**Kick-off: desktop robot arm for the teaching lab**

Our robotics group needs a 3D-printed desktop robot arm for its courses and small handling experiments. We build 50 a year for ourselves. It should be cheap, since students will break it and we will repair it.

What it must do:
- Five joints and a gripper, each turning at 60°/s.
- Carry 50 g at full stretch, with the held piece at least 380 mm from the shoulder joint.
- Grip pieces up to 70 mm wide.
- Work over at least 150° in front of its base.
- Hold a loaded pose for several minutes while students measure.

Where it lives:
- Indoors, on wooden benches. The feet must fit in a 250 mm circle. It may be fixed from above with 3.5 mm wood screws.
- Students carry it between rooms, so it stays under 1.2 kg.

Power and control:
- It runs at 6 V and takes 82 W at most. Our bench supplies give 15 A and end in XT60 plugs.
- The course uses the Arduino Nano, commanded over USB. It goes inside the arm.
- One stop within reach cuts power to every motor. Nothing may move by itself when the stop is released.
- One spare motor channel for students' own additions.

Repair:
- Any failed motor must come out with a screwdriver.
- Every structural piece must be one that we can remake here.

We are a small print workshop. Our filament printers have beds of 250 × 210 mm. There is no money for tooling, and one technician assembles everything with hand tools.

---

## What 50 g at full stretch asks of each joint

Links of 145 and 130 mm, with 165 mm from the wrist axis to a 30 mm piece, give 440 mm from the shoulder. A 70 mm piece sits further back in the jaws, at about 425 mm.

I estimate 0.5 kg beyond the shoulder, centred 210 mm out. For poses held for minutes I allow a third of a servo's stall torque.

| Joint | Holding torque, N m | Third of stall |
|---|---|---|
| Shoulder | 0.5 × 9.81 × 0.21 + 0.05 × 9.81 × 0.44 = 1.25 | 1.33 |
| Elbow | 0.375 × 9.81 × 0.112 + 0.05 × 9.81 × 0.295 = 0.56 | 0.60 |
| Wrist | 0.14 × 9.81 × 0.075 + 0.05 × 9.81 × 0.165 = 0.18 | 0.18 |
| Roll, hand out sideways | the same 0.18 | 0.18 |
| Base | inertia only, about 0.14 | 0.60 |

Reaching 60°/s in 0.3 s adds about 0.14 N m at the shoulder. That passes the holding figure briefly, but stays far below the 4 N m stall.

## Choices that set the layout

| Question | Taken | Rejected |
|---|---|---|
| Drive | A hobby servo on each axis, with motor, gears and position sensor in one case | Steppers: each needs a reducer and a homing sensor |
| Shoulder support | One cheek and one 30 × 42 × 7 bearing | A second cheek: it would have to clear the servo's case, 55 mm from the arm's face, and would block the servo's way out |
| Forearm | Beside the upper arm, so it folds past | In line: the links meet early |
| Jaws | Fingers on near-parallelograms | Simple pivoting jaws: with 90 mm from pivot to pad, a 70 mm piece holds each 23° open. The pads then push it out, as a friction of 0.3 holds only to 17° |

## One joint, used three times

At full stretch the base sees about 1.3 N m of tilt. I don't want that on a servo's 5.9 mm output, so base, shoulder and elbow share one joint:

- The horn keys into a printed hub. Four screws pull the hub's flange, the bearing's inner ring and a spacer against the link.
- A retainer with six screws clamps the outer ring.
- Both clamps leave 0.2 mm open, so the screws squeeze the ring and not the plastic beside it.
- Four pegs carry the torque. At the shoulder's stall each takes 4000 / (4 × 10.5) = 95 N, or 3.6 MPa over its 5.8 mm diameter. With 0.2 mm of play they may share unevenly, so a printed joint must first survive 4 N m.
- The pegs enter radial slots 6 mm wide and 6.6 mm long. The flanks centre the hub, and the length absorbs differences between two prints.

Roll and wrist use a simpler joint on 17 × 26 × 5 bearings, in which the horn itself clamps the inner ring.

## Folding the elbow to 130°

The forearm's near face stands 1 mm off the upper arm. Beyond 53 mm from the elbow it widens across the upper arm's plane, to hold the roll axis centrally. At 130° of bend that corner lies 53 sin 50° − 24 cos 50° = 25 mm from the upper arm's centreline. The arm's half width is 23 mm, so it passes.

## A drum sized by a servo and a loop of leads

The base servo hangs shaft up in a deck and ends 2.6 mm above the bottom cover. That stack sets the drum's height. Four leads roll on edge between the deck's 52 mm tower and the 111 mm bore, which allows the base ±90°.

Stretched out with its load, the arm's centre of mass lies about 155 mm ahead of the base axis, and the feet end at 102 mm. It must therefore be screwed down for work. The front foot's keyhole slides over one screw head, and two screws go through the rear feet.

## Closing both fingers with one servo

One rear link is driven. The front links mesh as gears, module 1.5, toothed over part of a 12-tooth circle, on 18 mm centres, so the fingers close together. Near shut, each pad presses with 0.18 / (2 × 0.0445) = 2 N. At a friction of 0.3 the two pads hold 1.2 N, against a weight of 0.5 N.

If the jaws stall on a piece, the mesh passes half of 0.54 N m, which is 30 N at the pitch circle. The teeth are 6 mm wide with fully rounded roots: by Lewis, 30 / (6 × 1.5 × 0.245) = 14 MPa, where PLA breaks near 50.

## Printing 35 pieces per arm

At 50 arms a year no mould pays, and every printed piece can be remade here. The longest, the upper arm, is 198 mm and fits the bed.

| Pieces | Material | Process and what it asks |
|---|---|---|
| Turntable, forearm, roll head, wrist shell, wrist sleeve, palm frame | PETG | Printed; each carries a servo that warms while holding |
| Drum, cover, deck, upper arm | PLA | Printed; beam layers run lengthwise, and the deck's bearing seat stands upright |
| Hubs, spacers, retainers, caps, roll flange, wrist bracket | PLA | Printed, mostly in fine layers; round seats stand upright |
| Palm cover, links, fingers, pins | PLA | Printed; the links' pivot holes are reamed |
| Controller board | FR4 | Etched and assembled |

Servos, horns, bearings, screws, plugs, power socket and switch are bought.

## Power and leads

Each of the seven servo headers has its own resettable fuse. The red switch on the drum cuts all seven. Extensions join the servos' own leads at plugs on the forearm and turntable, so a servo changes without soldering. From the upper arm on, the gripper's lead hangs free to a locking socket on one foot, so it can snag. It still needs a guide.

## Assembly and repair

Build upward: deck into drum, then turntable, upper arm and forearm. The hand is made aside and pushed on after them. Four extension leads are tied to the deck before the turntable is lowered. The remaining leads, the plugs and the bottom cover come last. One technician can do it all with screwdrivers, reamer, wire cutters and strippers, crimping pliers, soldering iron and glue gun. At the bearing joints the servo goes in after the bearing is clamped. Its spline centres it before its ears are screwed down, so it can leave again without opening the bearing.

The base is the awkward one. Its horn screw lies under the shoulder hub, so the upper arm comes off first.

## Check against the brief

| Target | Verdict |
|---|---|
| Five joints and gripper | Met |
| 60°/s | To be tested under load |
| 50 g at 380 mm | Reach met, 425 to 440 mm; holding to be tested, but wrist and roll come out about 2% over a third of stall and first need stronger servos or a lighter hand. Shoulder and elbow pass by about 7% on estimated masses: weigh the links |
| 70 mm pieces | Met, pads open 87 mm |
| 150° in front | The servo's whole travel gives 180°; the gripper's free lead to be tested at both ends |
| Holding for minutes | To be tested for heat |
| 250 mm circle | Met, feet end on 205 mm |
| Under 1.2 kg | Estimated 820 g; to be weighed |
| 6 V, 82 W | Just within it on rated currents: all servos stalled draw 13.6 A, or 81.6 W, and the Nano's 50 mA supply adds 0.3 W. No room for tolerance, so not shown; to be measured. If it is over, as it would be with stronger wrist and roll servos, the servo rail needs a current limit |
| XT60, Nano, USB | XT60 socket and USB opening met; Nano, fuses and rail switch aren't drawn on the board yet. The Nano's 45 mm must fit the 45.5 mm between base servo and drum wall, to be tested |
| Stop | Power cut met; staying still afterwards depends on firmware, which must keep the rail off until a start command, to be tested. Turned fully to that side, the arm hangs over the switch: move it if it's hard to reach |
| Spare channel | Met; a small servo on the drum occupies it and drives nothing, so using the channel means lowering the cover |
| Motors out by screwdriver | Met; the base takes longest |
| Pieces remade here | Met for all printed pieces |
| Cheap | Not costed; price the parts list before release |

Weak spots still open:
- There are no brakes, so the arm sinks when power is cut. The lab must say whether it wants springs or brakes.
- A stalled shoulder can draw 3.5 A through a 3 A extension socket until its fuse opens. It needs a stronger socket.
- A stalled gripper draws 1.5 A, only twice what its fuse holds, so the fuse may stay closed. Firmware should stop the jaws just past contact. Wrist, roll and spare have the same ratio, and elbow and base barely more; all six need fuses that trip sooner.

design.py (build123d, millimetres) builds the pieces and their assembly, and ends with product, the parts list, where each made piece names the folder of its shop programs. Its other words: bodies: what moves as one, the first standing still; joins: how the copies of a body hold; joints: a tree, each at 0 in the pose drawn; holds_by: the pair that keeps a setting, or hand, or load; flexible: thin and springy; loops: pins that close a linkage; couples: gears, screws, belts and cables; cables: drawn only; order: each copy with the way it comes from, and how far; show: about six seconds of the product at work; stands: false if it is held, hung or bolted down; mounted: what a wall, door or bench holds; carries: the load of its use; yearly: how many are made in a year; spec: the ratings, loads, sizes and flows of such a product; drives: what moves each axis; tools: tool points with their payload. Part 1 of 3:

FILE: design.py
"""Desktop arm: five servo axes and a four-link gripper, printed in white PLA, and in white PETG where a servo holds a load."""
import math
from collections import namedtuple

from build123d import *


# ---- Skeleton and pose
SHOULDER_Y, SHOULDER_Z = -13, 109
UPPER_LENGTH, FORE_LENGTH = 145, 130
MID_X = 15.6  # middle of forearm and gripper
PALM_AHEAD, PALM_ABOVE = 46.5, 19  # from the wrist axis to the crank axis and to the top of the links
LEAN, ELBOW_BEND, WRIST_BEND = 39.5, 77, 98

# ---- Fits of printed pieces
LEAD_IN, BREAK = 0.5, 0.3  # chamfers of seats and spigots, and of small holes and edges on the bed
PUSH = 0.2  # on the diameter of a pilot that is pushed home by hand
SNUG = 0.1  # on a bearing's seat or spigot and a horn's pocket: it prints line to line, and the screws draw it home without play
CLAMP = 0.2  # left open beside a bearing's ring, so that the screws squeeze the ring
PLAY = 0.2  # off the diameter of a pivot pin, which runs in a reamed hole
RUN = 0.3  # between faces that slide
SLOT_TRAVEL = 0.6  # by which a pin's slot is longer than wide, so that the pins of one print all enter another
SEAM = 0.4  # depth of the line where the layers start

# ---- Bought parts: standard 40 x 20 and micro 23 x 12 hobby servos, and what goes with them
Servo = namedtuple("Servo", "length width ears ear_t hole_x hole_y hole up down axis boss boss_h gear spline teeth spline_h screw room")
STANDARD = Servo(length=40.4, width=20, ears=54.5, ear_t=2.5, hole_x=49.5, hole_y=10, hole=4.4, up=10, down=26.7, axis=10.1,
                 boss=13, boss_h=1.6, gear=10, spline=5.9, teeth=25, spline_h=3.8, screw=3, room=1.4)
STRONG = STANDARD._replace(down=31)  # the shoulder's has a deeper case
MICRO = Servo(length=22.8, width=12.2, ears=32.3, ear_t=2.5, hole_x=27.8, hole_y=0, hole=2, up=6.8, down=15.9, axis=6.1,
              boss=11.6, boss_h=4, gear=5.6, spline=4.8, teeth=21, spline_h=3, screw=2, room=1.7)
SERVO_GAP = 0.5  # on the length and width of a servo's window: its spline centres it in the horn before its ear screws go in
WIRE, LEAD_UP = 1.2, 4  # one core of a servo lead; its outlet above the servo's bottom
Horn = namedtuple("Horn", "d t pcd hole")
CROSS, SMALL_DISC = Horn(d=26, t=2, pcd=14, hole=3), Horn(d=19, t=1.5, pcd=11.6, hole=2.3)
CROSS_ARM, HORN_WEB, HORN_WALL, HORN_TIP = 6, 1.2, 1.2, 5
Bearing = namedtuple("Bearing", "bore outer width collar shoulder lip")  # collar and shoulder each touch one ring only; lip: what covers the outer ring
BIG, SMALL = Bearing(30, 42, 7, 33, 38.6, 2.5), Bearing(17, 26, 5, 19.6, 23.6, 1.5)  # 6806 and 6803
BALL_PITCH, BALL_D, BALLS = 36, 3, 22
Tapper = namedtuple("Tapper", "d pilot clear head head_h")
ST20, ST22 = Tapper(2, 1.6, 2.3, 3.8, 1.7), Tapper(2.2, 1.7, 2.5, 4.2, 1.8)
ST29, ST35 = Tapper(2.9, 2.3, 3.2, 5.5, 2.4), Tapper(3.5, 2.8, 3.9, 6.6, 2.9)
SUNK_HEAD, SUNK_RIM, SUNK_L = 3.8, 0.3, 9.5  # countersunk tapping screw ISO 7050 ST2.2
PILOT_DEPTH = 9
TIE_D, TIE_W, TIE_T, TIE_HEAD_L, TIE_HEAD_W, TIE_HEAD_H = 9, 2.5, 1, 5, 4.7, 3.6  # cable tie, closed round four leads and their post
PLUG_W, PLUG_T, PLUG_L, PIN_PITCH, PIN_SIDE, PIN_L, HEADER_H = 7.8, 2.6, 14, 2.54, 0.64, 6, 2.5  # 3-way servo plug
CONTACT_GRIP, CAVITY, PLUG_KEY = 0.03, 1.6, 0.5  # by which a plug's contact is narrower than its pin; the room for each core; its key
LOCK_L, LOCK_W, LOCK_H, LOCK_BACK = 14, 16, 7, 6  # orange locking socket
LOCK_PLUG_L, LOCK_PLUG_W, LOCK_PLUG_H = 30, 10, 6
INLET_FLANGE_L, INLET_FLANGE_W, INLET_FLANGE_T, INLET_SCREWS = 34, 15.8, 2.5, 25  # XT60E1-M panel socket
INLET_L, INLET_W, INLET_DEPTH, INLET_PITCH, INLET_PIN, INLET_CUP = 18.6, 11, 12, 7.2, 3.5, 4
INLET_MOUTH_L, INLET_MOUTH_W, INLET_MOUTH_DEPTH, INLET_KEY = 14.6, 7.2, 8, 2.4
SWITCH_HOLE, SWITCH_BEZEL, SWITCH_LIP, SWITCH_DEPTH, SWITCH_BALL, SWITCH_TILT = 23, 26, 2.2, 17, 19.2, 10  # round rocker switch
SWITCH_TAB_W, SWITCH_TAB_L, SWITCH_TABS = 6.3, 8, (-3.5, 3.5)

# ---- Drum
DRUM_R, DRUM_WALL, TABLE_Z, TABLE_GAP = 57.5, 2, 57.5, 0.8
DRUM_TOP = TABLE_Z - TABLE_GAP
DRUM_IN = DRUM_R - DRUM_WALL
FOOT_ANGLES = (290, 152, 41)
FOOT_R, FOOT_W, FOOT_TOP, FOOT_BLEND, FOOT_EDGE, FOOT_CORNER = 102.5, 15, 14, 5, 2, 1.5
KEYHOLE_D, KEYHOLE_Z, KEYHOLE_L = 7.5, 7.5, 9  # in a foot's end; it slides over the head of a 3.5 mm countersunk screw in the desk
FOOT_SCREW_R, FOOT_SCREW_SINK = 87, 3.5  # hole in each rear foot, for a 3.5 mm pan head screw into the desk
BACKING_T, BACKING_TOP, BACKING_ARC = 3, 34, 28  # thicker wall behind a foot
LUG_ANGLES, LUG_W, LUG_OUT, LUG_UP, LUG_DOWN = (100, 120, 138, 329), 10, 2, 3, 8
SEAM_ANGLE = 220
SPARE_ANGLE, SPARE_Z, SPARE_PAD_R, SPARE_RIM, CHEEK_T, CHEEK_H = 271, 14, 59.5, 2.5, 2.2, 4  # the servo in the drum's wall
SPARE_HOLE_ANGLE, SPARE_HOLE_Z = 283, 29
SPARE_PAD_T = 3.5  # it ends inside the wall
PASS_W, PASS_T = 8.5, 4  # a hole that passes a servo plug
CONDUIT_R, CONDUIT_W, CONDUIT_TOP, CONDUIT_BLEND = 68, 11, 21, 5
POST_R, POST_D, POST_ANGLES = 51.5, 8, (45, 135, 225, 315)
INLET_ANGLE, INLET_Z, INLET_BOSS, SWITCH_ANGLE, SWITCH_Z, PANEL_R, PANEL_T = 351, 21, 7.5, 14, 18, 57.8, 2
USB_W, USB_LOW, USB_TOP = 13, 7, 24
COVER_Z, COVER_T, STANDOFF_D = 2.2, 2, 5.6
VENT_AT, VENT_L, VENT_W, VENT_PITCH, VENTS = (-8, -20), 36, 3, 6, 7
DECK_H, DECK_T, DECK_WALL, RIB_T, DECK_BOSS_D, DECK_WEB = 10, 1.6, 2.4, 4, 10, 7
DROP_X, DROP_Y = 42, 21  # where the arm's leads pass the deck
TIE_POST_H, TIE_POST_FLAT, TIE_POST_FLARE, TIE_AT = 8, 1.1, 0.8, 3.5

# ---- Controller board
BOARD_T, BOARD_R, BOARD_Z = 1.6, 1, 8.2
BOARD_OUTLINE = [(-24, 11.5), (13, 11.5), (13, -19), (31, -19), (31, 42), (13, 52.5), (-13, 52.5), (-24, 46)]
BOARD_HOLES, BOARD_HOLE_D = [(-19.5, 15.5), (-15, 46), (15, 46), (16.3, -15.5)], 2.7
SERVOS = {"spare": 1, "shoulder": 3.5, "wrist": 1.5, "roll": 1.5, "elbow": 2.3, "base": 2.3, "gripper": 1.5}  # stall currents at 6 V, in the order of the headers
HEADER_X, HEADER_Y, HEADER_STEP, HEADERS, PIN_HOLE = 19, 17, 4, len(SERVOS), 1
TERMINAL_X, TERMINAL_Y, TERMINAL_PITCH = 25, -13, 5.08

# ---- Turntable
TABLE_R, TABLE_RIM, TABLE_EDGE, TABLE_CROWN, CROWN_R = 56.5, 4.5, 2.5, 7, 30
PLINTH_R, PLINTH_FOOT_R, PLINTH_H, PLINTH_NOSE, PLINTH_TAIL, PLINTH_BLEND = 24.5, 34, 12, -1, 20, 4
HOUSING_R, HOUSING_FAR, HOUSING_RIM, HOUSING_EDGE = 27.5, 37, 3, 2
PEDESTAL_FRONT, PEDESTAL_WAIST, PEDESTAL_TOE, PEDESTAL_SWEEP = -21, 28, -29, 40
PEDESTAL_HEEL, PEDESTAL_SLOPE, WELL_FLOOR = 40, 25, 12.6
BUTTRESS_OUT, BUTTRESS_T, BUTTRESS_SWEEP = 8, 6, 30
SERVO_TILT = 45
NOTCH_X, NOTCH_Y, NOTCH_W, NOTCH_DEPTH = 25, -15, 10, 8
DUCT_X, DUCT_Y, DUCT_W, DUCT_L = 32, -8, 7, 10
CLIP_X, CLIP_Y, CLIP_Z, CLIP_ANGLE = 29, -3, 146, -49  # where the elbow lead's two plugs meet
CLIP_AT, CLIP_L, CLIP_H, CLIP_WALL, CLIP_GRIP = -4, 7, 14, 1.6, 2.5
WELL_PLUG_AT = (-5, -14.5)  # beside the shoulder servo, where its lead's two plugs meet
POCKET_W, POCKET_PITCH, POCKETS, POCKET_R, POCKET_DEPTH, PLINTH_POCKET = 8, 9.6, 11, 52, 2.7, 9.9  # ribbed underside

# ---- Joint hubs
JOINT_GAP, HUB_WEB, HUB_FLANGE, HUB_BORE = 1, 7.4, 1.5, 7
PEGS, PEG_D, PEG_L, PEG_R = 4, 6, 3, 10.5
RETAINER_D, RETAINER_T, RETAINER_PCD, RETAINER_SCREWS, RETAINER_PILOT = 52, 4, 47, 6, 6.5
SMALL_GAP, SMALL_BORE, SMALL_PILOT_DEPTH = 0.8, 6, 6

# ---- Upper arm
ARM_INNER, ARM_OUTER, ARM_SHOULDER = 4.5, -15.5, -6  # inner face, outer face, start of the chamfers
ARM_W, ARM_FACE_W = 46, 32
SHOULDER_HUB_R, SHOULDER_HUB_FACE, ELBOW_HUB_R, ELBOW_HUB_FACE, HUB_EDGE = 24.5, -24.5, 28.5, -26.5, 3
ELBOW_END_R, ELBOW_TAPER = 24, 9  # an even taper all round
CAP_D, CAP_H, CAP_RIM, DISH_DEPTH, ELBOW_DISH_R, ELBOW_DISH_SINK = 38, 8, 0.8, 6.5, 21.5, 1
SNAPS, SNAP_ARC, SNAP_T, SNAP_H, SNAP_GAP, BARB, BARB_ARC = 3, 60, 1.4, 2.4, 2, 0.7, 10  # the cap's arms
PRY_D, PRY_AT = 4, 12  # hole in the back of a hub, to push its cap out
ARM_WALL, ARM_RIB, CELL_FROM, CELL_TO = 1.8, 1.2, 28, 115
HUB_WALL, HUB_FLOOR, HUB_LEDGE, HUB_BOSS_D, HUB_BOSS_H, HUB_BOSS_EDGE = 2.4, 2.6, 1.2, 30, 9, 4
CHANNEL_W, CHANNEL_FROM, CHANNEL_TO, STRAP_AT, STRAP_L = 14, 30, 112, (56, 76), 8

# ---- Forearm and wrist
FORE_W, FORE_H, FORE_EDGE = 30, 48, 7
ELBOW_R, ELBOW_CHAMFER = 26, 6
FORE_WALL, RELIEF_TO, RELIEF_RAMP, FORE_CAVITY, FORE_END, END_T = 1.8, 53, 10, 40, 75.5, 10
HEAD_X, HEAD_Y, HEAD_WEB, HEAD_BOSS = 10.4, 17.5, 6.5, 7
CONE_D, CONE_H, CAP_SCREW_X, CAP_SCREW_Y = 6, 2, 10.5, 11.5  # the roll head's pilots, and the screws of its cap
OUTLET_AT, OUTLET_W, OUTLET_L = 60.5, 10, 9
EYE_AT, EYE_W, EYE_H, EYE_L, EYE_T, EYE_SLOT = (14, 70), 9, 5.2, 6, 2, 1.6  # lead guides
SHELL_EYE_X, SHELL_EYE_Z, SHELL_EYE_PAD = -2.5, -23.5, 3  # raised clear of the circle that the forearm's corners sweep
SADDLE_AT, SADDLE_L, SADDLE_PLUGS = 39, 12, 3  # where the roll, wrist and gripper leads meet their extensions
ROLL_PLUG_D, ROLL_PLUG_H, ROLL_FLAT, SHELL_WALL = 26, 7, 11, 3
SHELL_T = 17.5
SLEEVE_ROOM, SLEEVE_SCREW_Y, SLEEVE_LUG_W, SLEEVE_LUG_T = 22, 17.5, 7, 3
SHELL_NECK, SHELL_RIB_W, POCKET_WALL, SKIN = (-26, -14), 17, 2.4, 2
LIP_FROM, LIP_TO, LIP_R, LIP_T = 52, 88, 26, 1.6  # on the wrist's far rim, in degrees from its back
BRACKET_OUT, BRACKET_R, BRACKET_FRONT, BRACKET_KNEE, BRACKET_CORNER = 28, 22, 21, 122, 1.5
BRACKET_SCREW_X, BRACKET_SCREW_Z, KEY, BRACKET_POCKET = 22, (-5, -15), 2, (35, 180)

# ---- Gripper: x to the driven side, y forward, z = 0 on top of the links
CRANK_X, REAR_LINK, REAR_HUB_R, REAR_KNEE = 21.5, 45.5, 10.5, (5, -9)
MODULE, TEETH, PRESSURE_ANGLE, BACKLASH, GEAR_W, KNUCKLE_R = 1.5, 12, 25, 0.25, 6, 8.5  # the teeth's form
GAPS, GEAR_BLANK = 8, (-82.5, 67.5)  # tooth gaps, and the sector toward the link that has none
NOSE_X, NOSE_Y, FRONT_LINK = MODULE * TEETH / 2, 25.5, 44.5
LINK_W, LINK_H, EYE_R, EYE_DEPTH, EYE_GAP = 7.5, 24.5, 8, 13, 0.4
EYE_GROOVES = (-8.5, -10, -11.5)
CRANK_T, CRANK_STEP, CRANK_SCREW, IDLER_STEP = 6.5, 23, (16.5, -6.5), 14.5
PIVOT_D, PIN_HEAD, PIN_HEAD_H, PIN_RING, PIN_WEB = 7, 9, 1.5, 10, 5
PIN_FLATS, PIN_KEY_L = 5.4, 3.4  # two flats on a finger pin's end
FINGER_H, FINGER_TIP, FINGER_TIP_R, SLOT_END_R = 22.5, (2.5, 59.5), 3, 1.5
FINGER_OUTLINE = [(20, -22), (15.5, 5.5), (16, 12), (5.5, 60), (-0.5, 59), (8.5, 15), (2, 14.5), (2.5, 29.5), (-5, 39), (-4.5, 63),
                  (-7.5, 63), (-9, 40.5), (-0.5, 28), (-2.5, 6), (10, -6), (10, -22)]  # from the front pin
RIDGES, RIDGE_R, RIDGE_FIRST, RIDGE_LAST = 8, 0.9, (-9, 41.5), (-7.5, 62)
FRAME_T, FRAME_WALL, BOSS_R = 4.5, 7, 7
FRAME_BACK, FRAME_FRONT, FRAME_SIDE, FRAME_NECK, FRAME_WAIST = -14, 12.5, 35.5, 11, 15.5
YOKE_T, YOKE_BOSS_D, YOKE_TOP = 4.5, 9, -10  # over each ear of the gripper servo
SHIELD_T = 3.6
SHIELD = [(13, -21, 1), (16.5, -25, 3), (30, -25, 8), (30, 9.5, 8), (17, 17, 3), (17, 33.5, 8)]  # corners of one half, with their radii
STUB_D, STUB_H = 5, 2.5

LOW = (Align.CENTER, Align.CENTER, Align.MIN)
HIGH = (Align.CENTER, Align.CENTER, Align.MAX)
FLIP = Rot(180, 0, 0)


def polar(r, angle, z=0):
    return Vector(r * math.cos(math.radians(angle)), r * math.sin(math.radians(angle)), z)


def frame(origin, x_dir, z_dir):
    return Location(Plane(origin, x_dir=x_dir, z_dir=z_dir))


def middle(s):
    """The middle of a servo's case, from its output."""
    return s.axis - s.length / 2


def spline_top(s):
    return s.up + s.boss_h + s.spline_h


def horn_top(s):
    return spline_top(s) + HORN_WEB


def ear_holes(s):
    return [(middle(s) + side * s.hole_x / 2, y) for side in (-1, 1) for y in sorted({-s.hole_y / 2, s.hole_y / 2})]


def horn_holes(horn):
    return [polar(horn.pcd / 2, 45 + 90 * k) for k in range(4)]


# ---- What follows from the sizes
MOUTH_X = ARM_INNER + JOINT_GAP  # near face of the shoulder and elbow housings
SPACER_L = JOINT_GAP + BIG.lip  # from a link to its bearing
JOINT_L = HUB_WEB + horn_top(STANDARD) - STANDARD.ear_t  # from a link to where the ears of its servo bear
BIG_FACE, SMALL_FACE = horn_top(STANDARD) + HUB_WEB - SPACER_L, horn_top(MICRO) + SMALL.width  # a bearing's outer face, in its servo's coordinates
SEAT_X = ARM_INNER + JOINT_L
FORE_NEAR = MOUTH_X - MID_X
AXIS_H = SHOULDER_Z - TABLE_Z
DECK_Z = TABLE_Z - JOINT_L
TOWER_H = JOINT_L - JOINT_GAP - RETAINER_T - CLAMP
CAPPED_H = SMALL_FACE + SMALL.lip - MICRO.ear_t  # from the ears of a micro servo to the outside of its bearing's lip
HEAD_H = CAPPED_H - RETAINER_T - CLAMP
SMALL_COLLAR = SMALL_GAP + SMALL.lip
SPIGOT_L = SMALL_COLLAR + SMALL.width - CLAMP
SHELL_BASE = FORE_END + CAPPED_H + SMALL_GAP - FORE_LENGTH  # from the wrist axis
SHELL_FAR, SHELL_SEAT = SHELL_T - FORE_W / 2, CAPPED_H - FORE_W / 2  # the shell's far face, and where the wrist servo's ears bear
BRACKET_IN = FORE_W / 2 + SMALL_GAP
SHELF_Z = -EYE_DEPTH - RUN
FRAME_REAR = BRACKET_FRONT - PALM_AHEAD
KEY_Z = sum(BRACKET_SCREW_Z) / 2
PIN_R = (PIVOT_D - PLAY) / 2
HORN_ANGLE, HORN_REACH = math.degrees(math.atan2(CRANK_SCREW[1], CRANK_SCREW[0])), math.hypot(*CRANK_SCREW)
REAR_PIN = (CRANK_X + REAR_LINK - NOSE_X - FRONT_LINK, -NOSE_Y)  # from the front pin
FRAME_PIVOTS = [(NOSE_X, NOSE_Y), (-NOSE_X, NOSE_Y), (-CRANK_X, 0)]
PIVOTS_MIDDLE = sum(map(Vector, FRAME_PIVOTS), Vector()) / len(FRAME_PIVOTS)
HEADER_PLACES = [(HEADER_X, HEADER_Y + k * HEADER_STEP) for k in range(HEADERS)]
HEAD_SCREWS, HEAD_CONES = [(HEAD_X, HEAD_Y), (-HEAD_X, -HEAD_Y)], [(HEAD_X, -HEAD_Y), (-HEAD_X, HEAD_Y)]
RETAINER_HOLES = [polar(RETAINER_PCD / 2, SERVO_TILT + 360 * k / RETAINER_SCREWS) for k in range(RETAINER_SCREWS)]
CAP_HOLES = [Vector(x * CAP_SCREW_X, y * CAP_SCREW_Y) for x in (1, -1) for y in (1, -1)]
SLEEVE_HOLES = [(0, SLEEVE_SCREW_Y), (0, -SLEEVE_SCREW_Y)]
TIE_OFFSET = DUCT_L / 2 - TIE_POST_FLAT  # from the middle of a duct to the middle of its tie

# Where each servo, hub and socket sits in the piece that carries it
IN_DECK = Pos(0, 0, -STANDARD.ear_t)
IN_TABLE = frame((SEAT_X + STANDARD.ear_t, SHOULDER_Y, AXIS_H), (0, -math.sin(math.radians(SERVO_TILT)), math.cos(math.radians(SERVO_TILT))), (-1, 0, 0))
IN_FOREARM = frame((SEAT_X - MID_X + STANDARD.ear_t, 0, 0), (0, 0, -1), (-1, 0, 0))
IN_HEAD = frame((0, 0, -MICRO.ear_t), (0, 1, 0), (0, 0, 1))
IN_SHELL = frame((SHELL_SEAT + MICRO.ear_t, 0, 0), (0, 0, -1), (-1, 0, 0))
IN_PALM = Pos(CRANK_X, 0, SMALL_DISC.t - CRANK_T - horn_top(MICRO))
IN_WALL = frame(polar(SPARE_PAD_R + MICRO.ear_t, SPARE_ANGLE, SPARE_Z), (0, 0, -1), polar(-1, SPARE_ANGLE))
ON_ARM = [frame((ARM_INNER, 0, z), (0, 1, 0), (1, 0, 0)) for z in (0, UPPER_LENGTH)]
INLET_PLACE = frame(polar(PANEL_R, INLET_ANGLE, INLET_Z), (0, 0, 1), polar(1, INLET_ANGLE))
SWITCH_PLACE = frame(polar(PANEL_R, SWITCH_ANGLE, SWITCH_Z), polar(1, SWITCH_ANGLE + 90), polar(1, SWITCH_ANGLE))
CLIP_PLACE = frame((CLIP_X, CLIP_Y, CLIP_Z - TABLE_Z), (0, 0, 1), polar(-1, CLIP_ANGLE))
DECK_POST = frame((DROP_X, DROP_Y + TIE_OFFSET, TIE_POST_H), (-1, 0, 0), (0, 0, -1))
WELL_POST = Pos(DUCT_X, DUCT_Y + TIE_OFFSET, WELL_FLOOR)


# ---- Shared features
def turned(*outline, arc=360):
    """A body of revolution about z through (r, z) corners."""
    with BuildPart() as body:
        with BuildSketch(Plane.XZ):
            Polygon(*outline, align=None)
        revolve(axis=Axis.Z, revolution_arc=arc)
    return body.part


def bore(d, depth, lead_in=BREAK):
    """A hole down from z = 0, with its lead-in."""
    return turned((0, 0), (d / 2 + lead_in, 0), (d / 2, -lead_in), (d / 2, -depth), (0, -depth))


def slotted_bore(d, depth, lead_in=BREAK):
    """The same, drawn out along x: it holds a pin across only."""
    with BuildPart() as hole:
        with BuildSketch(Plane(FLIP)):
            SlotCenterToCenter(SLOT_TRAVEL, d + 2 * lead_in)
        extrude(amount=lead_in, taper=45)
        with BuildSketch(Plane(FLIP)):
            SlotCenterToCenter(SLOT_TRAVEL, d)
        extrude(amount=depth)
    return hole.part


def servo_seat(s, screw, depth, pilot_depth):
    """The window for a servo's case, with a lead-in, and the pilot holes for its ears; in the servo's coordinates."""
    with BuildPart() as seat:
        with Locations((middle(s), 0, s.ear_t)):
            Box(s.length + SERVO_GAP, s.width + SERVO_GAP, depth, align=LOW)
        with BuildSketch(Plane.XY.offset(s.ear_t)):
            with Locations((middle(s), 0)):
                Rectangle(s.length + SERVO_GAP + 2 * BREAK, s.width + SERVO_GAP + 2 * BREAK)
        extrude(amount=BREAK, taper=45)
        with Locations(*[(x, y, s.ear_t) for x, y in ear_holes(s)]):
            Cylinder(screw.pilot / 2, pilot_depth, align=LOW)
    return seat.part


def joint_room(s, screw, bearing, face):
    """What a housing leaves free for a servo, its ear screws and the joint's bearing, up to the retainer; in the servo's coordinates."""
    depth, top = s.up + s.room - s.ear_t, face + bearing.lip - RETAINER_T - CLAMP
    with BuildPart() as room:
        add(servo_seat(s, screw, depth, depth))
        with Locations((0, 0, top)):
            Cylinder(bearing.shoulder / 2, top - s.ear_t - depth, align=HIGH)
            add(bore(bearing.outer + SNUG, top - face + bearing.width, LEAD_IN))
    return room.part


def big_joint_room():
    """The same for base, shoulder and elbow, with the retainer's recess and its pilot holes."""
    with BuildPart() as room:
        add(joint_room(STANDARD, ST35, BIG, BIG_FACE))
        with Locations((0, 0, STANDARD.ear_t + TOWER_H)):
            Cylinder((RETAINER_D + PUSH) / 2, RETAINER_T + CLAMP, align=LOW)
            with Locations(*RETAINER_HOLES):
                Cylinder(ST22.pilot / 2, RETAINER_PILOT, align=HIGH)
    return room.part


def retainer(outline, bearing, holes):
    """A plate that centres on a bearing's outer ring and clamps it with countersunk screws; z = 0 lies on the ring."""
    with BuildPart() as plate:
        with BuildSketch(Plane.XY.offset(bearing.lip)):
            add(outline)
            Circle(bearing.shoulder / 2, mode=Mode.SUBTRACT)
        extrude(amount=-RETAINER_T)
        chamfer(plate.edges().group_by(Axis.Z)[-1], BREAK)
        with Locations(Pos(0, 0, bearing.lip - RETAINER_T) * FLIP):
            add(bore(bearing.outer + SNUG, RETAINER_T - bearing.lip), mode=Mode.SUBTRACT)
        with Locations(*[(p.X, p.Y, bearing.lip) for p in holes]):
            Cylinder((SUNK_HEAD + PUSH) / 2, SUNK_RIM - PUSH / 2, align=HIGH, mode=Mode.SUBTRACT)
            with Locations((0, 0, PUSH / 2 - SUNK_RIM)):
                add(bore(ST22.clear, RETAINER_T, (SUNK_HEAD + PUSH - ST22.clear) / 2), mode=Mode.SUBTRACT)
    return plate.part


def tie_post():
    """Four leads are tied to its flat side, and its flared end keeps the tie on."""
    r, flare = TIE_D / 2, TIE_POST_FLARE
    with BuildPart() as post:
        add(turned((0, -1), (r, -1), (r, TIE_POST_H - 2 * flare), (r + flare, TIE_POST_H - flare), (r + flare, TIE_POST_H), (0, TIE_POST_H)))
        split(bisect_by=Plane.XZ.offset(-TIE_POST_FLAT), keep=Keep.BOTTOM)
    return post.part


def lead_eye():
    """Two hooks on a face at z = 0, under which leads run along y; a lead goes in edgewise through the slot."""
    with BuildPart() as eye:
        with BuildSketch(Plane.XZ):
            with Locations((0, EYE_H / 2)):
                RectangleRounded(EYE_W + 2 * EYE_T, EYE_H + 2 * EYE_T, EYE_T)
                Rectangle(EYE_W, EYE_H, mode=Mode.SUBTRACT)
                Rectangle(EYE_SLOT, EYE_H, align=(Align.CENTER, Align.MIN), mode=Mode.SUBTRACT)
        extrude(amount=EYE_L / 2, both=True)
    return eye.part


def bar(start, end, width):
    """A round-ended strip between two points."""
    a, b = Vector(start), Vector(end)
    with BuildSketch() as strip:
        SlotCenterPoint((a + b) / 2, b, width)
    return strip.sketch


# ---- Base
def make_drum():
    """The drum with its three feet; z = 0 is the desk."""
    floor = COVER_Z + COVER_T
    at_wall = lambda corner: math.hypot(corner.X, corner.Y) < DRUM_R + 1 and abs(corner.Y) > 0.01
    with BuildPart() as drum:
        with BuildSketch() as plan:
            Circle(DRUM_R)
            for angle in FOOT_ANGLES:
                Rectangle(FOOT_R, FOOT_W, rotation=angle, align=(Align.MIN, Align.CENTER))
            fillet(plan.vertices().filter_by(at_wall), FOOT_BLEND)
        extrude(amount=FOOT_TOP)
        chamfer(drum.edges().group_by(Axis.Z)[-1], FOOT_EDGE)
        chamfer(drum.edges().group_by(Axis.Z)[0], BREAK)
        with BuildSketch():  # rounds the corners at the feet's ends
            Circle(CONDUIT_R)
            for angle in FOOT_ANGLES:
                with Locations(polar(FOOT_R / 2, angle)):
                    RectangleRounded(FOOT_R, FOOT_W, FOOT_CORNER, rotation=angle)
        extrude(amount=FOOT_TOP, mode=Mode.INTERSECT)
        with Locations((0, 0, FOOT_TOP - FOOT_EDGE)):
            Cylinder(DRUM_R, DRUM_TOP - FOOT_TOP + FOOT_EDGE, align=LOW)
        with BuildSketch(Plane.XY.offset(FOOT_TOP - FOOT_EDGE)) as conduit:  # on the foot that carries the gripper lead's socket
            Circle(DRUM_R)
            Rectangle(CONDUIT_R, CONDUIT_W, rotation=FOOT_ANGLES[1], align=(Align.MIN, Align.CENTER))
            fillet(conduit.vertices().filter_by(at_wall), CONDUIT_BLEND)
        extrude(amount=CONDUIT_TOP - FOOT_TOP + FOOT_EDGE)
        for angle in LUG_ANGLES:  # lugs that guard the turntable's rim
            with BuildSketch(Plane(polar(DRUM_R, angle, DRUM_TOP), x_dir=polar(1, angle), z_dir=polar(1, angle - 90))) as lug:
                Polygon((-1, -LUG_DOWN), (LUG_OUT, -LUG_UP), (LUG_OUT, LUG_UP), (0, LUG_UP), (0, 0), (-1, 0), align=None)
                fillet(lug.vertices().group_by(Axis.Y)[-1], LUG_OUT * 0.45)
            extrude(amount=LUG_W / 2, both=True)
        with Locations((0, 0, DRUM_TOP)):
            add(bore(2 * DRUM_IN, DRUM_TOP), mode=Mode.SUBTRACT)
        backing = turned((DRUM_IN + 1, floor), (DRUM_IN, floor), (DRUM_IN - BACKING_T, floor + BACKING_T), (DRUM_IN - BACKING_T, CONDUIT_TOP),
                         (DRUM_IN, BACKING_TOP), (DRUM_IN + 1, BACKING_TOP), arc=BACKING_ARC)
        with Locations(*[Rot(0, 0, angle - BACKING_ARC / 2) for angle in FOOT_ANGLES[:2]]):  # a post backs the third foot
            add(backing)
        with BuildSketch(Plane(IN_WALL).offset(MICRO.ear_t)) as pad:  # pad and cheeks for the wall servo
            with Locations((SPARE_Z, 0)):
                Rectangle(COVER_Z + MICRO.ears + 1.6 * SPARE_RIM, MICRO.width + 2 * SPARE_RIM, align=(Align.MAX, Align.CENTER))
            fillet(pad.vertices().group_by(Axis.X)[0], MICRO.width / 2 + 1)
        extrude(amount=SPARE_PAD_T)
        with BuildSketch(Plane(IN_WALL).offset(MICRO.ear_t)):
            with Locations((middle(MICRO), 0)):
                with GridLocations(1, MICRO.width + 2 * SPARE_RIM - CHEEK_T, 1, 2):
                    Rectangle(MICRO.length / 2, CHEEK_T)
        extrude(amount=-CHEEK_H)
        with Locations(IN_WALL):
            add(servo_seat(MICRO, ST20, PILOT_DEPTH, PILOT_DEPTH), mode=Mode.SUBTRACT)
        with Locations(Rot(0, 0, SPARE_HOLE_ANGLE) * Pos(DRUM_R, 0, SPARE_HOLE_Z)):
            Box(2 * (DRUM_R - POST_R), PASS_T, PASS_W, mode=Mode.SUBTRACT)
        with Locations(Rot(0, 0, FOOT_ANGLES[1]) * Pos(CONDUIT_R, 0, FOOT_TOP + LOCK_H / 2)):
            Box(CONDUIT_R - POST_R, PASS_W, PASS_T, align=(Align.MAX, Align.CENTER, Align.CENTER), mode=Mode.SUBTRACT)
        with Locations(polar(DRUM_R, SEAM_ANGLE)):
            Box(1.5 * SEAM, 1.5 * SEAM, DRUM_TOP, rotation=(0, 0, SEAM_ANGLE + 45), align=LOW, mode=Mode.SUBTRACT)
        for angle in FOOT_ANGLES:
            with BuildSketch(Plane(polar(FOOT_R, angle, KEYHOLE_Z), x_dir=polar(1, angle + 90), z_dir=polar(1, angle))):
                Circle(KEYHOLE_D / 2)
                Rectangle(ST35.clear, KEYHOLE_Z, align=(Align.CENTER, Align.MAX))
            extrude(amount=-KEYHOLE_L, mode=Mode.SUBTRACT)
        with Locations(*[polar(FOOT_SCREW_R, angle, FOOT_TOP) for angle in FOOT_ANGLES[1:]]):
            CounterBoreHole(ST35.clear / 2, ST35.head / 2 + 2 * PUSH, FOOT_SCREW_SINK, FOOT_TOP)
        with BuildSketch(Plane.XY.offset(floor)):  # posts between cover and deck
            with PolarLocations(POST_R, len(POST_ANGLES), POST_ANGLES[0]):
                Circle(POST_D / 2)
                Rectangle(DRUM_IN + 0.5 - POST_R, POST_D, align=(Align.MIN, Align.CENTER))
        extrude(amount=DECK_Z - floor)
        with PolarLocations(POST_R, len(POST_ANGLES), POST_ANGLES[0]):
            with Locations((0, 0, DECK_Z)):
                add(bore(ST29.pilot, PILOT_DEPTH), mode=Mode.SUBTRACT)
            with Locations(Pos(0, 0, floor) * FLIP):
                add(bore(ST22.pilot, PILOT_DEPTH), mode=Mode.SUBTRACT)
        with Locations(INLET_PLACE):  # boss, window and pilot holes for the XT60 socket
            Box(2 * (INLET_Z - floor), INLET_FLANGE_W, INLET_BOSS, align=HIGH)
            Box(INLET_L + 2 * RUN, INLET_W + 2 * RUN, INLET_BOSS, align=HIGH, mode=Mode.SUBTRACT)
            with GridLocations(INLET_SCREWS, 1, 2, 1):
                add(bore(ST29.pilot, INLET_BOSS), mode=Mode.SUBTRACT)
        with Locations(SWITCH_PLACE):  # flat panel for the switch
            Box(SWITCH_BEZEL + PANEL_T, 2 * (SWITCH_Z - floor), 2 * PANEL_T, align=HIGH)
            Cylinder((SWITCH_HOLE + PUSH / 2) / 2, PANEL_T, align=HIGH, mode=Mode.SUBTRACT)
            with Locations((0, 0, -PANEL_T)):
                Cylinder(SWITCH_HOLE / 2 + 1, 2 * PANEL_T, align=HIGH, mode=Mode.SUBTRACT)
        with Locations((0, DRUM_R, 0)):  # way for a USB Mini-B plug
            Box(USB_W, 4 * DRUM_WALL, USB_TOP, align=LOW, mode=Mode.SUBTRACT)
    return drum.part


def make_bottom_cover():
    """Closes the drum from below and carries the board."""
    with BuildPart() as cover:
        with BuildSketch():
            Circle(DRUM_IN - RUN)
            Rectangle(USB_W - 2 * RUN, DRUM_R - LEAD_IN, align=(Align.CENTER, Align.MIN))
        extrude(amount=COVER_T)
        chamfer(cover.edges().group_by(Axis.Z)[0], BREAK)
        with Locations((0, DRUM_R - LEAD_IN, COVER_T)):  # tongue that clocks the cover and fills the wall under the USB plug
            Box(USB_W - 2 * RUN, COVER_T, USB_LOW - COVER_Z - COVER_T, align=(Align.CENTER, Align.MAX, Align.MIN))
        with Locations(*BOARD_HOLES):
            Cylinder(STANDOFF_D / 2, BOARD_Z - COVER_Z, align=LOW)
            with Locations((0, 0, BOARD_Z - COVER_Z)):
                add(bore(ST22.pilot, BOARD_Z - COVER_Z), mode=Mode.SUBTRACT)
        with BuildSketch():
            with PolarLocations(POST_R, len(POST_ANGLES), POST_ANGLES[0]):
                Circle(ST22.clear / 2)
            with Locations(VENT_AT):
                with GridLocations(VENT_PITCH, 1, VENTS, 1):
                    SlotOverall(VENT_L, VENT_W, rotation=90)
        extrude(amount=COVER_T, mode=Mode.SUBTRACT)
    return cover.part


def make_deck():
    """Holds the base servo and the turntable's bearing, on a rib to each post. The arm's leads roll on its smooth top, between tower and drum."""
    r, plate = DRUM_IN - PUSH, DECK_H - DECK_T
    with BuildPart() as deck:
        with BuildSketch():
            Circle(RETAINER_D / 2)
            with PolarLocations(0, len(POST_ANGLES), POST_ANGLES[0]):
                Rectangle(POST_R, RIB_T, align=(Align.MIN, Align.CENTER))
            Circle(BIG.outer / 2 + DECK_WALL / 2, mode=Mode.SUBTRACT)
            with Locations((middle(STANDARD), 0)):
                Rectangle(STANDARD.ears + DECK_WALL, STANDARD.width + SERVO_GAP + 2 * DECK_WALL)
            Rectangle(RETAINER_D - DECK_WALL, RIB_T)
            with PolarLocations(POST_R, len(POST_ANGLES), POST_ANGLES[0]):
                Circle(DECK_BOSS_D / 2)
            Circle(r, mode=Mode.INTERSECT)
        extrude(amount=plate)
        with Locations((0, 0, plate)):
            add(turned((0, 0), (r - LEAD_IN, 0), (r, LEAD_IN), (r, DECK_T), (0, DECK_T)))
        with Locations((0, 0, DECK_WEB)):
            Cylinder(RETAINER_D / 2, TOWER_H - DECK_WEB, align=LOW)
        with Locations(DECK_POST):
            add(tie_post())
        with Locations(IN_DECK):
            add(big_joint_room(), mode=Mode.SUBTRACT)
        with BuildSketch():
            with Locations((DROP_X, DROP_Y)):
                RectangleRounded(DUCT_W, DUCT_L, 1)
            with PolarLocations(POST_R, len(POST_ANGLES), POST_ANGLES[0]):
                Circle(ST29.clear / 2)
        extrude(amount=DECK_H, mode=Mode.SUBTRACT)
        with BuildSketch(Plane.XY.offset(DECK_WEB)):  # the screws' heads lie below the leads
            with PolarLocations(POST_R, len(POST_ANGLES), POST_ANGLES[0]):
                add(bar((0, 0), (POST_D, 0), ST29.head + 4 * PUSH))
        extrude(amount=DECK_H - DECK_WEB, mode=Mode.SUBTRACT)
    return deck.part


def cross(play):
    """Outline of a standard servo's four-armed horn."""
    with BuildSketch() as outline:
        for angle in (45, -45):
            SlotOverall(CROSS.d + play, CROSS_ARM + play, rotation=angle)
        Circle(STANDARD.spline / 2 + HORN_WALL + LEAD_IN + play / 2)
    return outline.sketch


def make_joint_hub():
    """The horn keys into its pocket and its pegs into the link; four screws draw its flange against inner ring, spacer and link. z = 0 lies on the link."""
    r, ring = (BIG.bore - SNUG) / 2, SPACER_L + BIG.width
    end, peg = ring + HUB_FLANGE, (PEG_D - PUSH) / 2
    with BuildPart() as hub:
        with BuildSketch(Plane.XZ):
            Polygon((HUB_BORE / 2, CLAMP), (r - LEAD_IN, CLAMP), (r, CLAMP + LEAD_IN), (r, ring), (BIG.collar / 2, ring), (BIG.collar / 2, end - BREAK),
                    (BIG.collar / 2 - BREAK, end), (HUB_BORE / 2, end), align=None)
        revolve(axis=Axis.Z)
        with PolarLocations(PEG_R, PEGS):
            add(turned((0, -PEG_L), (peg - LEAD_IN, -PEG_L), (peg, LEAD_IN - PEG_L), (peg, CLAMP), (0, CLAMP)))
        with BuildSketch(Plane.XY.offset(HUB_WEB)):
            add(cross(SNUG))
        extrude(amount=end - HUB_WEB, mode=Mode.SUBTRACT)
        chamfer(hub.faces().sort_by(Axis.Z)[-1].inner_wires().edges(), BREAK)
        with Locations(*horn_holes(CROSS)):
            Cylinder(ST29.clear / 2, HUB_WEB, align=LOW, mode=Mode.SUBTRACT)
    return hub.part


def make_hub_spacer():
    """Lies on the hub between the link and the bearing's inner ring."""
    r = (BIG.bore + SNUG) / 2
    return turned((r + BREAK, 0), (BIG.collar / 2, 0), (BIG.collar / 2, SPACER_L), (r + BREAK, SPACER_L), (r, SPACER_L - BREAK), (r, BREAK))


def make_bearing_retainer():
    """Clamps the outer ring of the base, shoulder or elbow bearing; it shows as a ring in the shoulder housing's face, its screws flush behind the hub."""
    with BuildSketch() as outline:
        Circle(RETAINER_D / 2)
    return retainer(outline.sketch, BIG, RETAINER_HOLES)


def hub_holes():
    """Pilot holes in a link under its hub, and a radial slot for each peg, whose flanks centre the hub and take its torque."""
    with BuildPart() as holes:
        with Locations(*horn_holes(CROSS)):
            add(bore(ST29.pilot, PILOT_DEPTH))
        with PolarLocations(PEG_R, PEGS):
            add(slotted_bore(PEG_D, PEG_L + LEAD_IN, LEAD_IN))
    return holes.part


def pedestal_outline(inset):
    """Shoulder housing and pedestal as seen along the shoulder axis."""
    axis, r = Vector(SHOULDER_Y, AXIS_H), HOUSING_R - inset
    with BuildSketch() as outline:
        with BuildLine():
            toe, waist = Vector(PEDESTAL_TOE + inset, TABLE_RIM), Vector(PEDESTAL_FRONT + inset, PEDESTAL_WAIST)
            Polyline(waist, axis, axis + polar(r, PEDESTAL_SLOPE), (PEDESTAL_HEEL - inset / math.cos(math.radians(PEDESTAL_SLOPE)), TABLE_RIM), toe)
            RadiusArc(toe, waist, -PEDESTAL_SWEEP)
        make_face()
        with Locations(axis):
            Circle(r)
    return outline.sketch


def pedestal():
    """The shoulder housing on its foot, with the saddle for the elbow lead's socket."""
    free = lambda edge: edge.center().Z > TABLE_RIM + 1
    with BuildPart() as body:
        with BuildSketch(Plane.YZ.offset(MOUTH_X)):
            add(pedestal_outline(0))
        extrude(amount=HOUSING_FAR - MOUTH_X)
        fillet(body.faces().sort_by(Axis.X)[0].edges().filter_by(free), HOUSING_EDGE)
        chamfer(body.faces().sort_by(Axis.X)[-1].edges().filter_by(free), LEAD_IN)
        with Locations(CLIP_PLACE * Pos(CLIP_GRIP - PLUG_W / 2, 0, CLIP_AT)):
            Box(CLIP_H, PLUG_T + 2 * CLIP_WALL, CLIP_L, align=(Align.MAX, Align.CENTER, Align.CENTER))
        with Locations(CLIP_PLACE):
            Box(PLUG_W, PLUG_T + PUSH, 2 * PLUG_L, mode=Mode.SUBTRACT)
        with BuildSketch(Plane.YZ.offset(SEAT_X)):  # well for the servo's ears and the leads
            add(pedestal_outline(HOUSING_RIM))
            Rectangle(2 * TABLE_R, 2 * WELL_FLOOR, mode=Mode.SUBTRACT)
        extrude(amount=HOUSING_FAR - SEAT_X, mode=Mode.SUBTRACT)
        with BuildSketch(Plane.XZ.offset(-PEDESTAL_FRONT - 1)):  # buttress on the far side
            with BuildLine():
                top, toe = (HOUSING_FAR - 1, PEDESTAL_WAIST - HOUSING_EDGE), (HOUSING_FAR + BUTTRESS_OUT, TABLE_RIM)
                Polyline(top, (top[0], TABLE_RIM), toe)
                RadiusArc(toe, top, -BUTTRESS_SWEEP)
            make_face()
        extrude(amount=-BUTTRESS_T)
        with Locations((NOTCH_X, NOTCH_Y, AXIS_H + HOUSING_R - NOTCH_DEPTH)):  # notch where the leads go in
            Box(HOUSING_FAR - NOTCH_X, NOTCH_W, NOTCH_DEPTH + 1, align=(Align.MIN, Align.CENTER, Align.MIN), mode=Mode.SUBTRACT)
        seam_y = NOTCH_Y - NOTCH_W / 2
        with Locations((MOUTH_X, seam_y, AXIS_H + math.sqrt(HOUSING_R ** 2 - (seam_y - SHOULDER_Y) ** 2))):
            Box(2 * (NOTCH_X - MOUTH_X), 1.5 * SEAM, 1.5 * SEAM, rotation=(60, 0, 0), mode=Mode.SUBTRACT)
    return body.part


def make_turntable():
    """Disc, plinth, pedestal and shoulder housing in one; z = 0 is its underside."""
    with BuildPart() as plinth:
        with BuildSketch(Plane.XY.offset(TABLE_RIM)):
            add(bar((0, PLINTH_NOSE), (0, PLINTH_TAIL), 2 * PLINTH_FOOT_R))
        extrude(amount=PLINTH_H - TABLE_RIM, taper=math.degrees(math.atan2(PLINTH_FOOT_R - PLINTH_R, PLINTH_H - TABLE_RIM)))
        fillet(plinth.edges().group_by(Axis.Z)[-1], PLINTH_BLEND)
    with BuildPart() as table:
        with BuildSketch(Plane.XZ) as section:
            Polygon((0, 0), (TABLE_R - BREAK, 0), (TABLE_R, BREAK), (TABLE_R, TABLE_RIM), (CROWN_R, TABLE_CROWN), (0, TABLE_CROWN), align=None)
            fillet(section.vertices().group_by(Axis.X)[-1].sort_by(Axis.Y)[-1], TABLE_EDGE)
        revolve(axis=Axis.Z)
        add(plinth.part)
        add(pedestal())
        with Locations(IN_TABLE):
            add(big_joint_room(), mode=Mode.SUBTRACT)
            with Locations((0, 0, STANDARD.ear_t + SEAT_X - MOUTH_X)):  # lead-in for the retainer; a sharp rim doesn't print
                add(bore(RETAINER_D + PUSH, RETAINER_T, LEAD_IN), mode=Mode.SUBTRACT)
        with BuildSketch(Plane((MOUTH_X, SHOULDER_Y, AXIS_H), x_dir=(0, 1, 0), z_dir=(1, 0, 0))):  # flat roof over the lying seat
            side, roof = (BIG.outer + SNUG) / 2 / math.sqrt(2), BIG.outer / 2 + BREAK
            Polygon((side, side), (2 * side - roof, roof), (roof - 2 * side, roof), (-side, side), align=None)
        extrude(amount=BIG.lip + BIG.width, mode=Mode.SUBTRACT)
        with Locations(WELL_POST):
            add(tie_post())
        with BuildSketch() as pockets:  # ribbed underside
            with GridLocations(POCKET_PITCH, 1, POCKETS, 1):
                Rectangle(POCKET_W, 2 * TABLE_R)
            Circle(POCKET_R, mode=Mode.INTERSECT)
            Circle(BIG.collar / 2 + 1, mode=Mode.SUBTRACT)
        extrude(amount=POCKET_DEPTH, mode=Mode.SUBTRACT)
        with BuildSketch():  # deeper under the plinth
            add(pockets.sketch)
            add(bar((0, PLINTH_NOSE), (0, PLINTH_TAIL), 2 * PLINTH_R), mode=Mode.INTERSECT)
        extrude(amount=PLINTH_POCKET, mode=Mode.SUBTRACT)
        with Locations((DUCT_X, DUCT_Y, 0)):  # duct into the drum
            Box(DUCT_W, DUCT_L, PLINTH_H + DUCT_W, align=LOW, mode=Mode.SUBTRACT)
        Cylinder(HUB_BORE / 2, PLINTH_H, align=LOW, mode=Mode.SUBTRACT)  # way to the horn screw
        with Locations(FLIP):
            add(hub_holes(), mode=Mode.SUBTRACT)
    return table.part

# ---- Arm
def arm_section(inset):
    with BuildSketch() as section:
        Polygon((ARM_INNER, -ARM_W / 2), (ARM_INNER, ARM_W / 2), (ARM_SHOULDER, ARM_W / 2), (ARM_OUTER, ARM_FACE_W / 2),
                (ARM_OUTER, -ARM_FACE_W / 2), (ARM_SHOULDER, -ARM_W / 2), align=None)
        if inset:
            offset(amount=-inset, kind=Kind.INTERSECTION)
    return section.sketch


def hub_barrel(*corners):
    """The outside of an arm hub through (r, x) corners, which are rounded; z = 0 on the arm's inner face."""
    outer = [(r, x - ARM_INNER) for r, x in corners]
    with BuildPart() as barrel:
        with BuildSketch(Plane.XZ) as section:
            Polygon((0, outer[-1][1]), *outer[::-1], (outer[0][0], -LEAD_IN), (outer[0][0] - LEAD_IN, 0), (0, 0), align=None)
            fillet([v for v in section.vertices() if v.X > 0 and v.Y < -2 * LEAD_IN], HUB_EDGE)
        revolve(axis=Axis.Z)
    return barrel.part


def hub_room(r, face, sink):
    """The hollow of an arm hub with the seat for its cap; z = 0 on the arm's inner face, and the hub lies below."""
    end, seat, inner = face - ARM_INNER, CAP_D / 2, r - HUB_WALL
    ledge, neck = end + sink + CAP_H, seat - HUB_LEDGE
    groove = [(seat, ledge - SNAP_H / 2 + BARB), (seat + BARB, ledge - SNAP_H / 2), (seat, ledge - SNAP_H / 2 - BARB)]
    mouth = [(seat, end + sink), (ELBOW_DISH_R, end)] if sink else [(seat, end + LEAD_IN), (seat + LEAD_IN, end)]
    return turned((0, 0), (HUB_BORE / 2, 0), (HUB_BORE / 2, -HUB_BOSS_H), (HUB_BOSS_D / 2 - HUB_BOSS_EDGE, -HUB_BOSS_H), (HUB_BOSS_D / 2, HUB_BOSS_EDGE - HUB_BOSS_H),
                  (HUB_BOSS_D / 2, -HUB_FLOOR), (inner, -HUB_FLOOR), (inner, ledge + HUB_LEDGE + inner - neck), (neck, ledge + HUB_LEDGE), (neck, ledge),
                  (seat, ledge), *groove, *mouth, (0, end))


def make_upper_arm():
    """A chamfered box beam between two hubs; the origin is on the shoulder axis, z runs to the elbow."""
    with BuildPart() as arm:
        extrude(arm_section(0), amount=UPPER_LENGTH, dir=(0, 0, 1))
        with Locations(ON_ARM[0]):
            add(hub_barrel((SHOULDER_HUB_R, SHOULDER_HUB_FACE)))
        with Locations(ON_ARM[1]):
            add(hub_barrel((ELBOW_HUB_R, ELBOW_HUB_FACE + ELBOW_TAPER), (ELBOW_END_R, ELBOW_HUB_FACE)))
        with BuildSketch(Plane.XY.offset(CELL_FROM)):  # two closed cells
            add(arm_section(ARM_WALL))
            Rectangle(ARM_W, CHANNEL_W + 2 * ARM_RIB, mode=Mode.SUBTRACT)
        extrude(amount=CELL_TO - CELL_FROM, dir=(0, 0, 1), mode=Mode.SUBTRACT)
        with BuildSketch(Plane((ARM_INNER, 0, (CHANNEL_FROM + CHANNEL_TO) / 2), x_dir=(0, 1, 0), z_dir=(1, 0, 0))):  # channel for the leads
            RectangleRounded(CHANNEL_W, CHANNEL_TO - CHANNEL_FROM, HUB_EDGE)
        extrude(amount=ARM_OUTER + ARM_WALL - ARM_INNER, mode=Mode.SUBTRACT)
        with Locations(*[(ARM_INNER - ARM_WALL / 2, 0, z) for z in STRAP_AT]):
            Box(ARM_WALL, CHANNEL_W, STRAP_L)
        with Locations(ON_ARM[0]):
            add(hub_room(SHOULDER_HUB_R, SHOULDER_HUB_FACE, 0), mode=Mode.SUBTRACT)
        with Locations(ON_ARM[1]):
            add(hub_room(ELBOW_HUB_R, ELBOW_HUB_FACE, ELBOW_DISH_SINK), mode=Mode.SUBTRACT)
        with Locations(*ON_ARM):
            add(hub_holes(), mode=Mode.SUBTRACT)
        with Locations(*[frame((ARM_INNER - PRY_AT, CAP_D / 2, z), (1, 0, 0), (0, 1, 0)) for z in (0, UPPER_LENGTH)]):
            Cylinder(PRY_D / 2, ELBOW_HUB_R, align=LOW, mode=Mode.SUBTRACT)
    return arm.part


def make_hub_cap():
    """The dished face of a hub, over the horn screw. Three curved arms, which lie in the layers, snap into a groove."""
    r, top, crest = (CAP_D - RUN) / 2, SNAP_H - CAP_H, SNAP_H / 2 - CAP_H
    core, out = r - SNAP_T - SNAP_GAP, r + 1
    roof = [(out, top + out - core), (core, top), (core, -CAP_H)]  # at 45 degrees, clear of the arm over its whole travel
    slot = turned(*roof, (core + SNAP_GAP, -CAP_H), (core + SNAP_GAP, top), (out, top), arc=SNAP_ARC)
    tip = turned(*roof, (out, -CAP_H), arc=-BARB_ARC / 2)
    barb = turned((r - BREAK, crest - BARB), (r, crest - BARB), (r + BARB, crest), (r, crest + BARB), (r - BREAK, crest + BARB), arc=BARB_ARC)
    with BuildPart() as cap:
        with BuildSketch(Plane.XZ):
            Polygon((0, -CAP_H), (r - BREAK, -CAP_H), (r, BREAK - CAP_H), (r, 0), (r - CAP_RIM, 0), (0, -DISH_DEPTH), align=None)
        revolve(axis=Axis.Z)
        with PolarLocations(0, SNAPS):
            add(slot, mode=Mode.SUBTRACT)
            add(tip, mode=Mode.SUBTRACT)
            add(barb)
    return cap.part


def make_forearm():
    """Elbow housing and hollow forearm; the origin is on the elbow axis, z runs to the wrist."""
    near, far, full = FORE_NEAR, FORE_W / 2, RELIEF_TO + RELIEF_RAMP
    with BuildPart() as forearm:
        with BuildSketch():
            RectangleRounded(FORE_W, FORE_H, FORE_EDGE)
        extrude(amount=FORE_END)
        with Locations(Rot(0, 90, 0)):
            add(turned((0, near), (ELBOW_R - LEAD_IN, near), (ELBOW_R, near + LEAD_IN), (ELBOW_R, far - ELBOW_CHAMFER), (ELBOW_R - ELBOW_CHAMFER, far), (0, far)))
        with BuildSketch(Plane.XZ):  # relief where the upper arm passes
            Polygon((near, -1), (near, RELIEF_TO), (-far, full), (-far - 1, RELIEF_TO), (-far - 1, -1), align=None)
        extrude(amount=FORE_H, both=True, mode=Mode.SUBTRACT)
        with Locations(*[frame((0, FORE_H / 2, z), (1, 0, 0), (0, 1, 0)) for z in EYE_AT]):
            add(lead_eye())
        with Locations((0, FORE_H / 2, SADDLE_AT - PLUG_L / 2)):  # saddle for three extension sockets
            with GridLocations(PLUG_W + PUSH + CLIP_WALL, 1, 2, 1):
                Box(CLIP_WALL, SADDLE_PLUGS * (PLUG_T + SNUG), SADDLE_L, align=(Align.CENTER, Align.MIN, Align.CENTER))
        with Locations(IN_FOREARM):
            add(big_joint_room(), mode=Mode.SUBTRACT)
            with Locations((middle(STANDARD), 0, STANDARD.ear_t)):  # pocket for the servo's ears
                Box(STANDARD.hole_x + ST35.head + 2 * SERVO_GAP, STANDARD.width + 2 * SERVO_GAP, FORE_W / 2, align=HIGH, mode=Mode.SUBTRACT)
        with BuildSketch(Plane.XY.offset(FORE_END)):  # room for the roll servo between the corner bosses
            RectangleRounded(2 * HEAD_X - HEAD_BOSS, FORE_H - 2 * FORE_WALL, 1)
            RectangleRounded(FORE_W - 2 * FORE_WALL, 2 * HEAD_Y - HEAD_BOSS, 1)
        extrude(amount=-END_T, mode=Mode.SUBTRACT)
        with BuildSketch(Plane.XY.offset(full)):  # the hollow
            RectangleRounded(FORE_W - 2 * FORE_WALL, FORE_H - 2 * FORE_WALL, FORE_EDGE - FORE_WALL)
        extrude(amount=FORE_END - END_T - full, mode=Mode.SUBTRACT)
        with BuildSketch(Plane.XY.offset(full)):
            with Locations(((near + far) / 2, 0)):
                RectangleRounded(far - near - 2 * FORE_WALL, FORE_H - 2 * FORE_WALL, FORE_EDGE - FORE_WALL)
        extrude(amount=FORE_CAVITY - full, mode=Mode.SUBTRACT)
        with Locations((0, FORE_H / 2, OUTLET_AT)):  # outlet for the roll servo's lead
            Box(OUTLET_W, 4 * FORE_WALL, OUTLET_L, mode=Mode.SUBTRACT)
        with Locations(*[(x, y, FORE_END) for x, y in HEAD_SCREWS]):
            add(bore(ST22.pilot, PILOT_DEPTH), mode=Mode.SUBTRACT)
        with Locations(*[(x, y, FORE_END) for x, y in HEAD_CONES]):  # pilots for the roll head
            Cone(CONE_D / 2, CONE_D / 2 - CONE_H, CONE_H, align=LOW)
    return forearm.part


def make_roll_head():
    """The forearm's end, with the roll servo under it and the roll bearing in it."""
    with BuildPart() as head:
        with BuildSketch():
            RectangleRounded(FORE_W, FORE_H, FORE_EDGE)
        extrude(amount=HEAD_H)
        chamfer(head.edges().group_by(Axis.Z)[0], BREAK)
        with Locations(IN_HEAD):
            add(joint_room(MICRO, ST20, SMALL, SMALL_FACE), mode=Mode.SUBTRACT)
        with Locations(*[(x, y, HEAD_H) for x, y in HEAD_SCREWS]):
            CounterBoreHole(ST22.clear / 2, ST22.head / 2 + 2 * PUSH, HEAD_H - HEAD_WEB)
        with Locations(*[(p.X, p.Y, HEAD_H) for p in CAP_HOLES]):
            add(bore(ST22.pilot, RETAINER_PILOT), mode=Mode.SUBTRACT)
        with Locations(*HEAD_CONES):
            Cone((CONE_D + SNUG) / 2, 0, (CONE_D + SNUG) / 2, align=LOW, mode=Mode.SUBTRACT)
    return head.part


def make_roll_cap():
    """Clamps the roll bearing's outer ring into the head; the head's two screws pass through it."""
    with BuildSketch() as outline:
        RectangleRounded(FORE_W, FORE_H, FORE_EDGE)
        with Locations(*HEAD_SCREWS):
            Circle(ST22.head / 2 + 2 * PUSH, mode=Mode.SUBTRACT)
    return retainer(outline.sketch, SMALL, CAP_HOLES)


def small_spigot():
    """Collar and spigot for a 6803 bearing. The horn that is screwed to its end overlaps the inner ring and clamps it against the collar."""
    r = (SMALL.bore - SNUG) / 2
    return turned((0, 0), (SMALL.collar / 2, 0), (SMALL.collar / 2, SMALL_COLLAR), (r, SMALL_COLLAR), (r, SPIGOT_L - LEAD_IN), (r - LEAD_IN, SPIGOT_L), (0, SPIGOT_L))


def small_horn_holes(depth):
    """The way to a horn's centre screw, and the pilot holes for its four."""
    with BuildPart() as holes:
        add(bore(SMALL_BORE, depth))
        with Locations(*horn_holes(SMALL_DISC)):
            Cylinder(ST22.pilot / 2, SMALL_PILOT_DEPTH, align=HIGH)
    return holes.part


def roll_plug(play):
    with BuildSketch() as outline:
        Circle((ROLL_PLUG_D + play) / 2)
        with Locations((ROLL_FLAT + play / 2, 0)):
            Rectangle(ROLL_PLUG_D, ROLL_PLUG_D, align=(Align.MIN, Align.CENTER), mode=Mode.SUBTRACT)
    return outline.sketch


def make_roll_flange():
    """Runs in the roll bearing; its plug, with one flat, takes the wrist shell."""
    with BuildPart() as flange:
        extrude(roll_plug(0), amount=-ROLL_PLUG_H)
        chamfer(flange.edges().group_by(Axis.Z)[0], LEAD_IN)
        add(small_spigot())
        with Locations((0, 0, SPIGOT_L)):
            add(small_horn_holes(SPIGOT_L + ROLL_PLUG_H), mode=Mode.SUBTRACT)
        with Locations(*[frame((0, side * ROLL_PLUG_D / 2, -ROLL_PLUG_H / 2), (1, 0, 0), (0, side, 0)) for side in (1, -1)]):
            Cylinder(ST22.pilot / 2, PILOT_DEPTH - 1.5, align=HIGH, mode=Mode.SUBTRACT)
    return flange.part
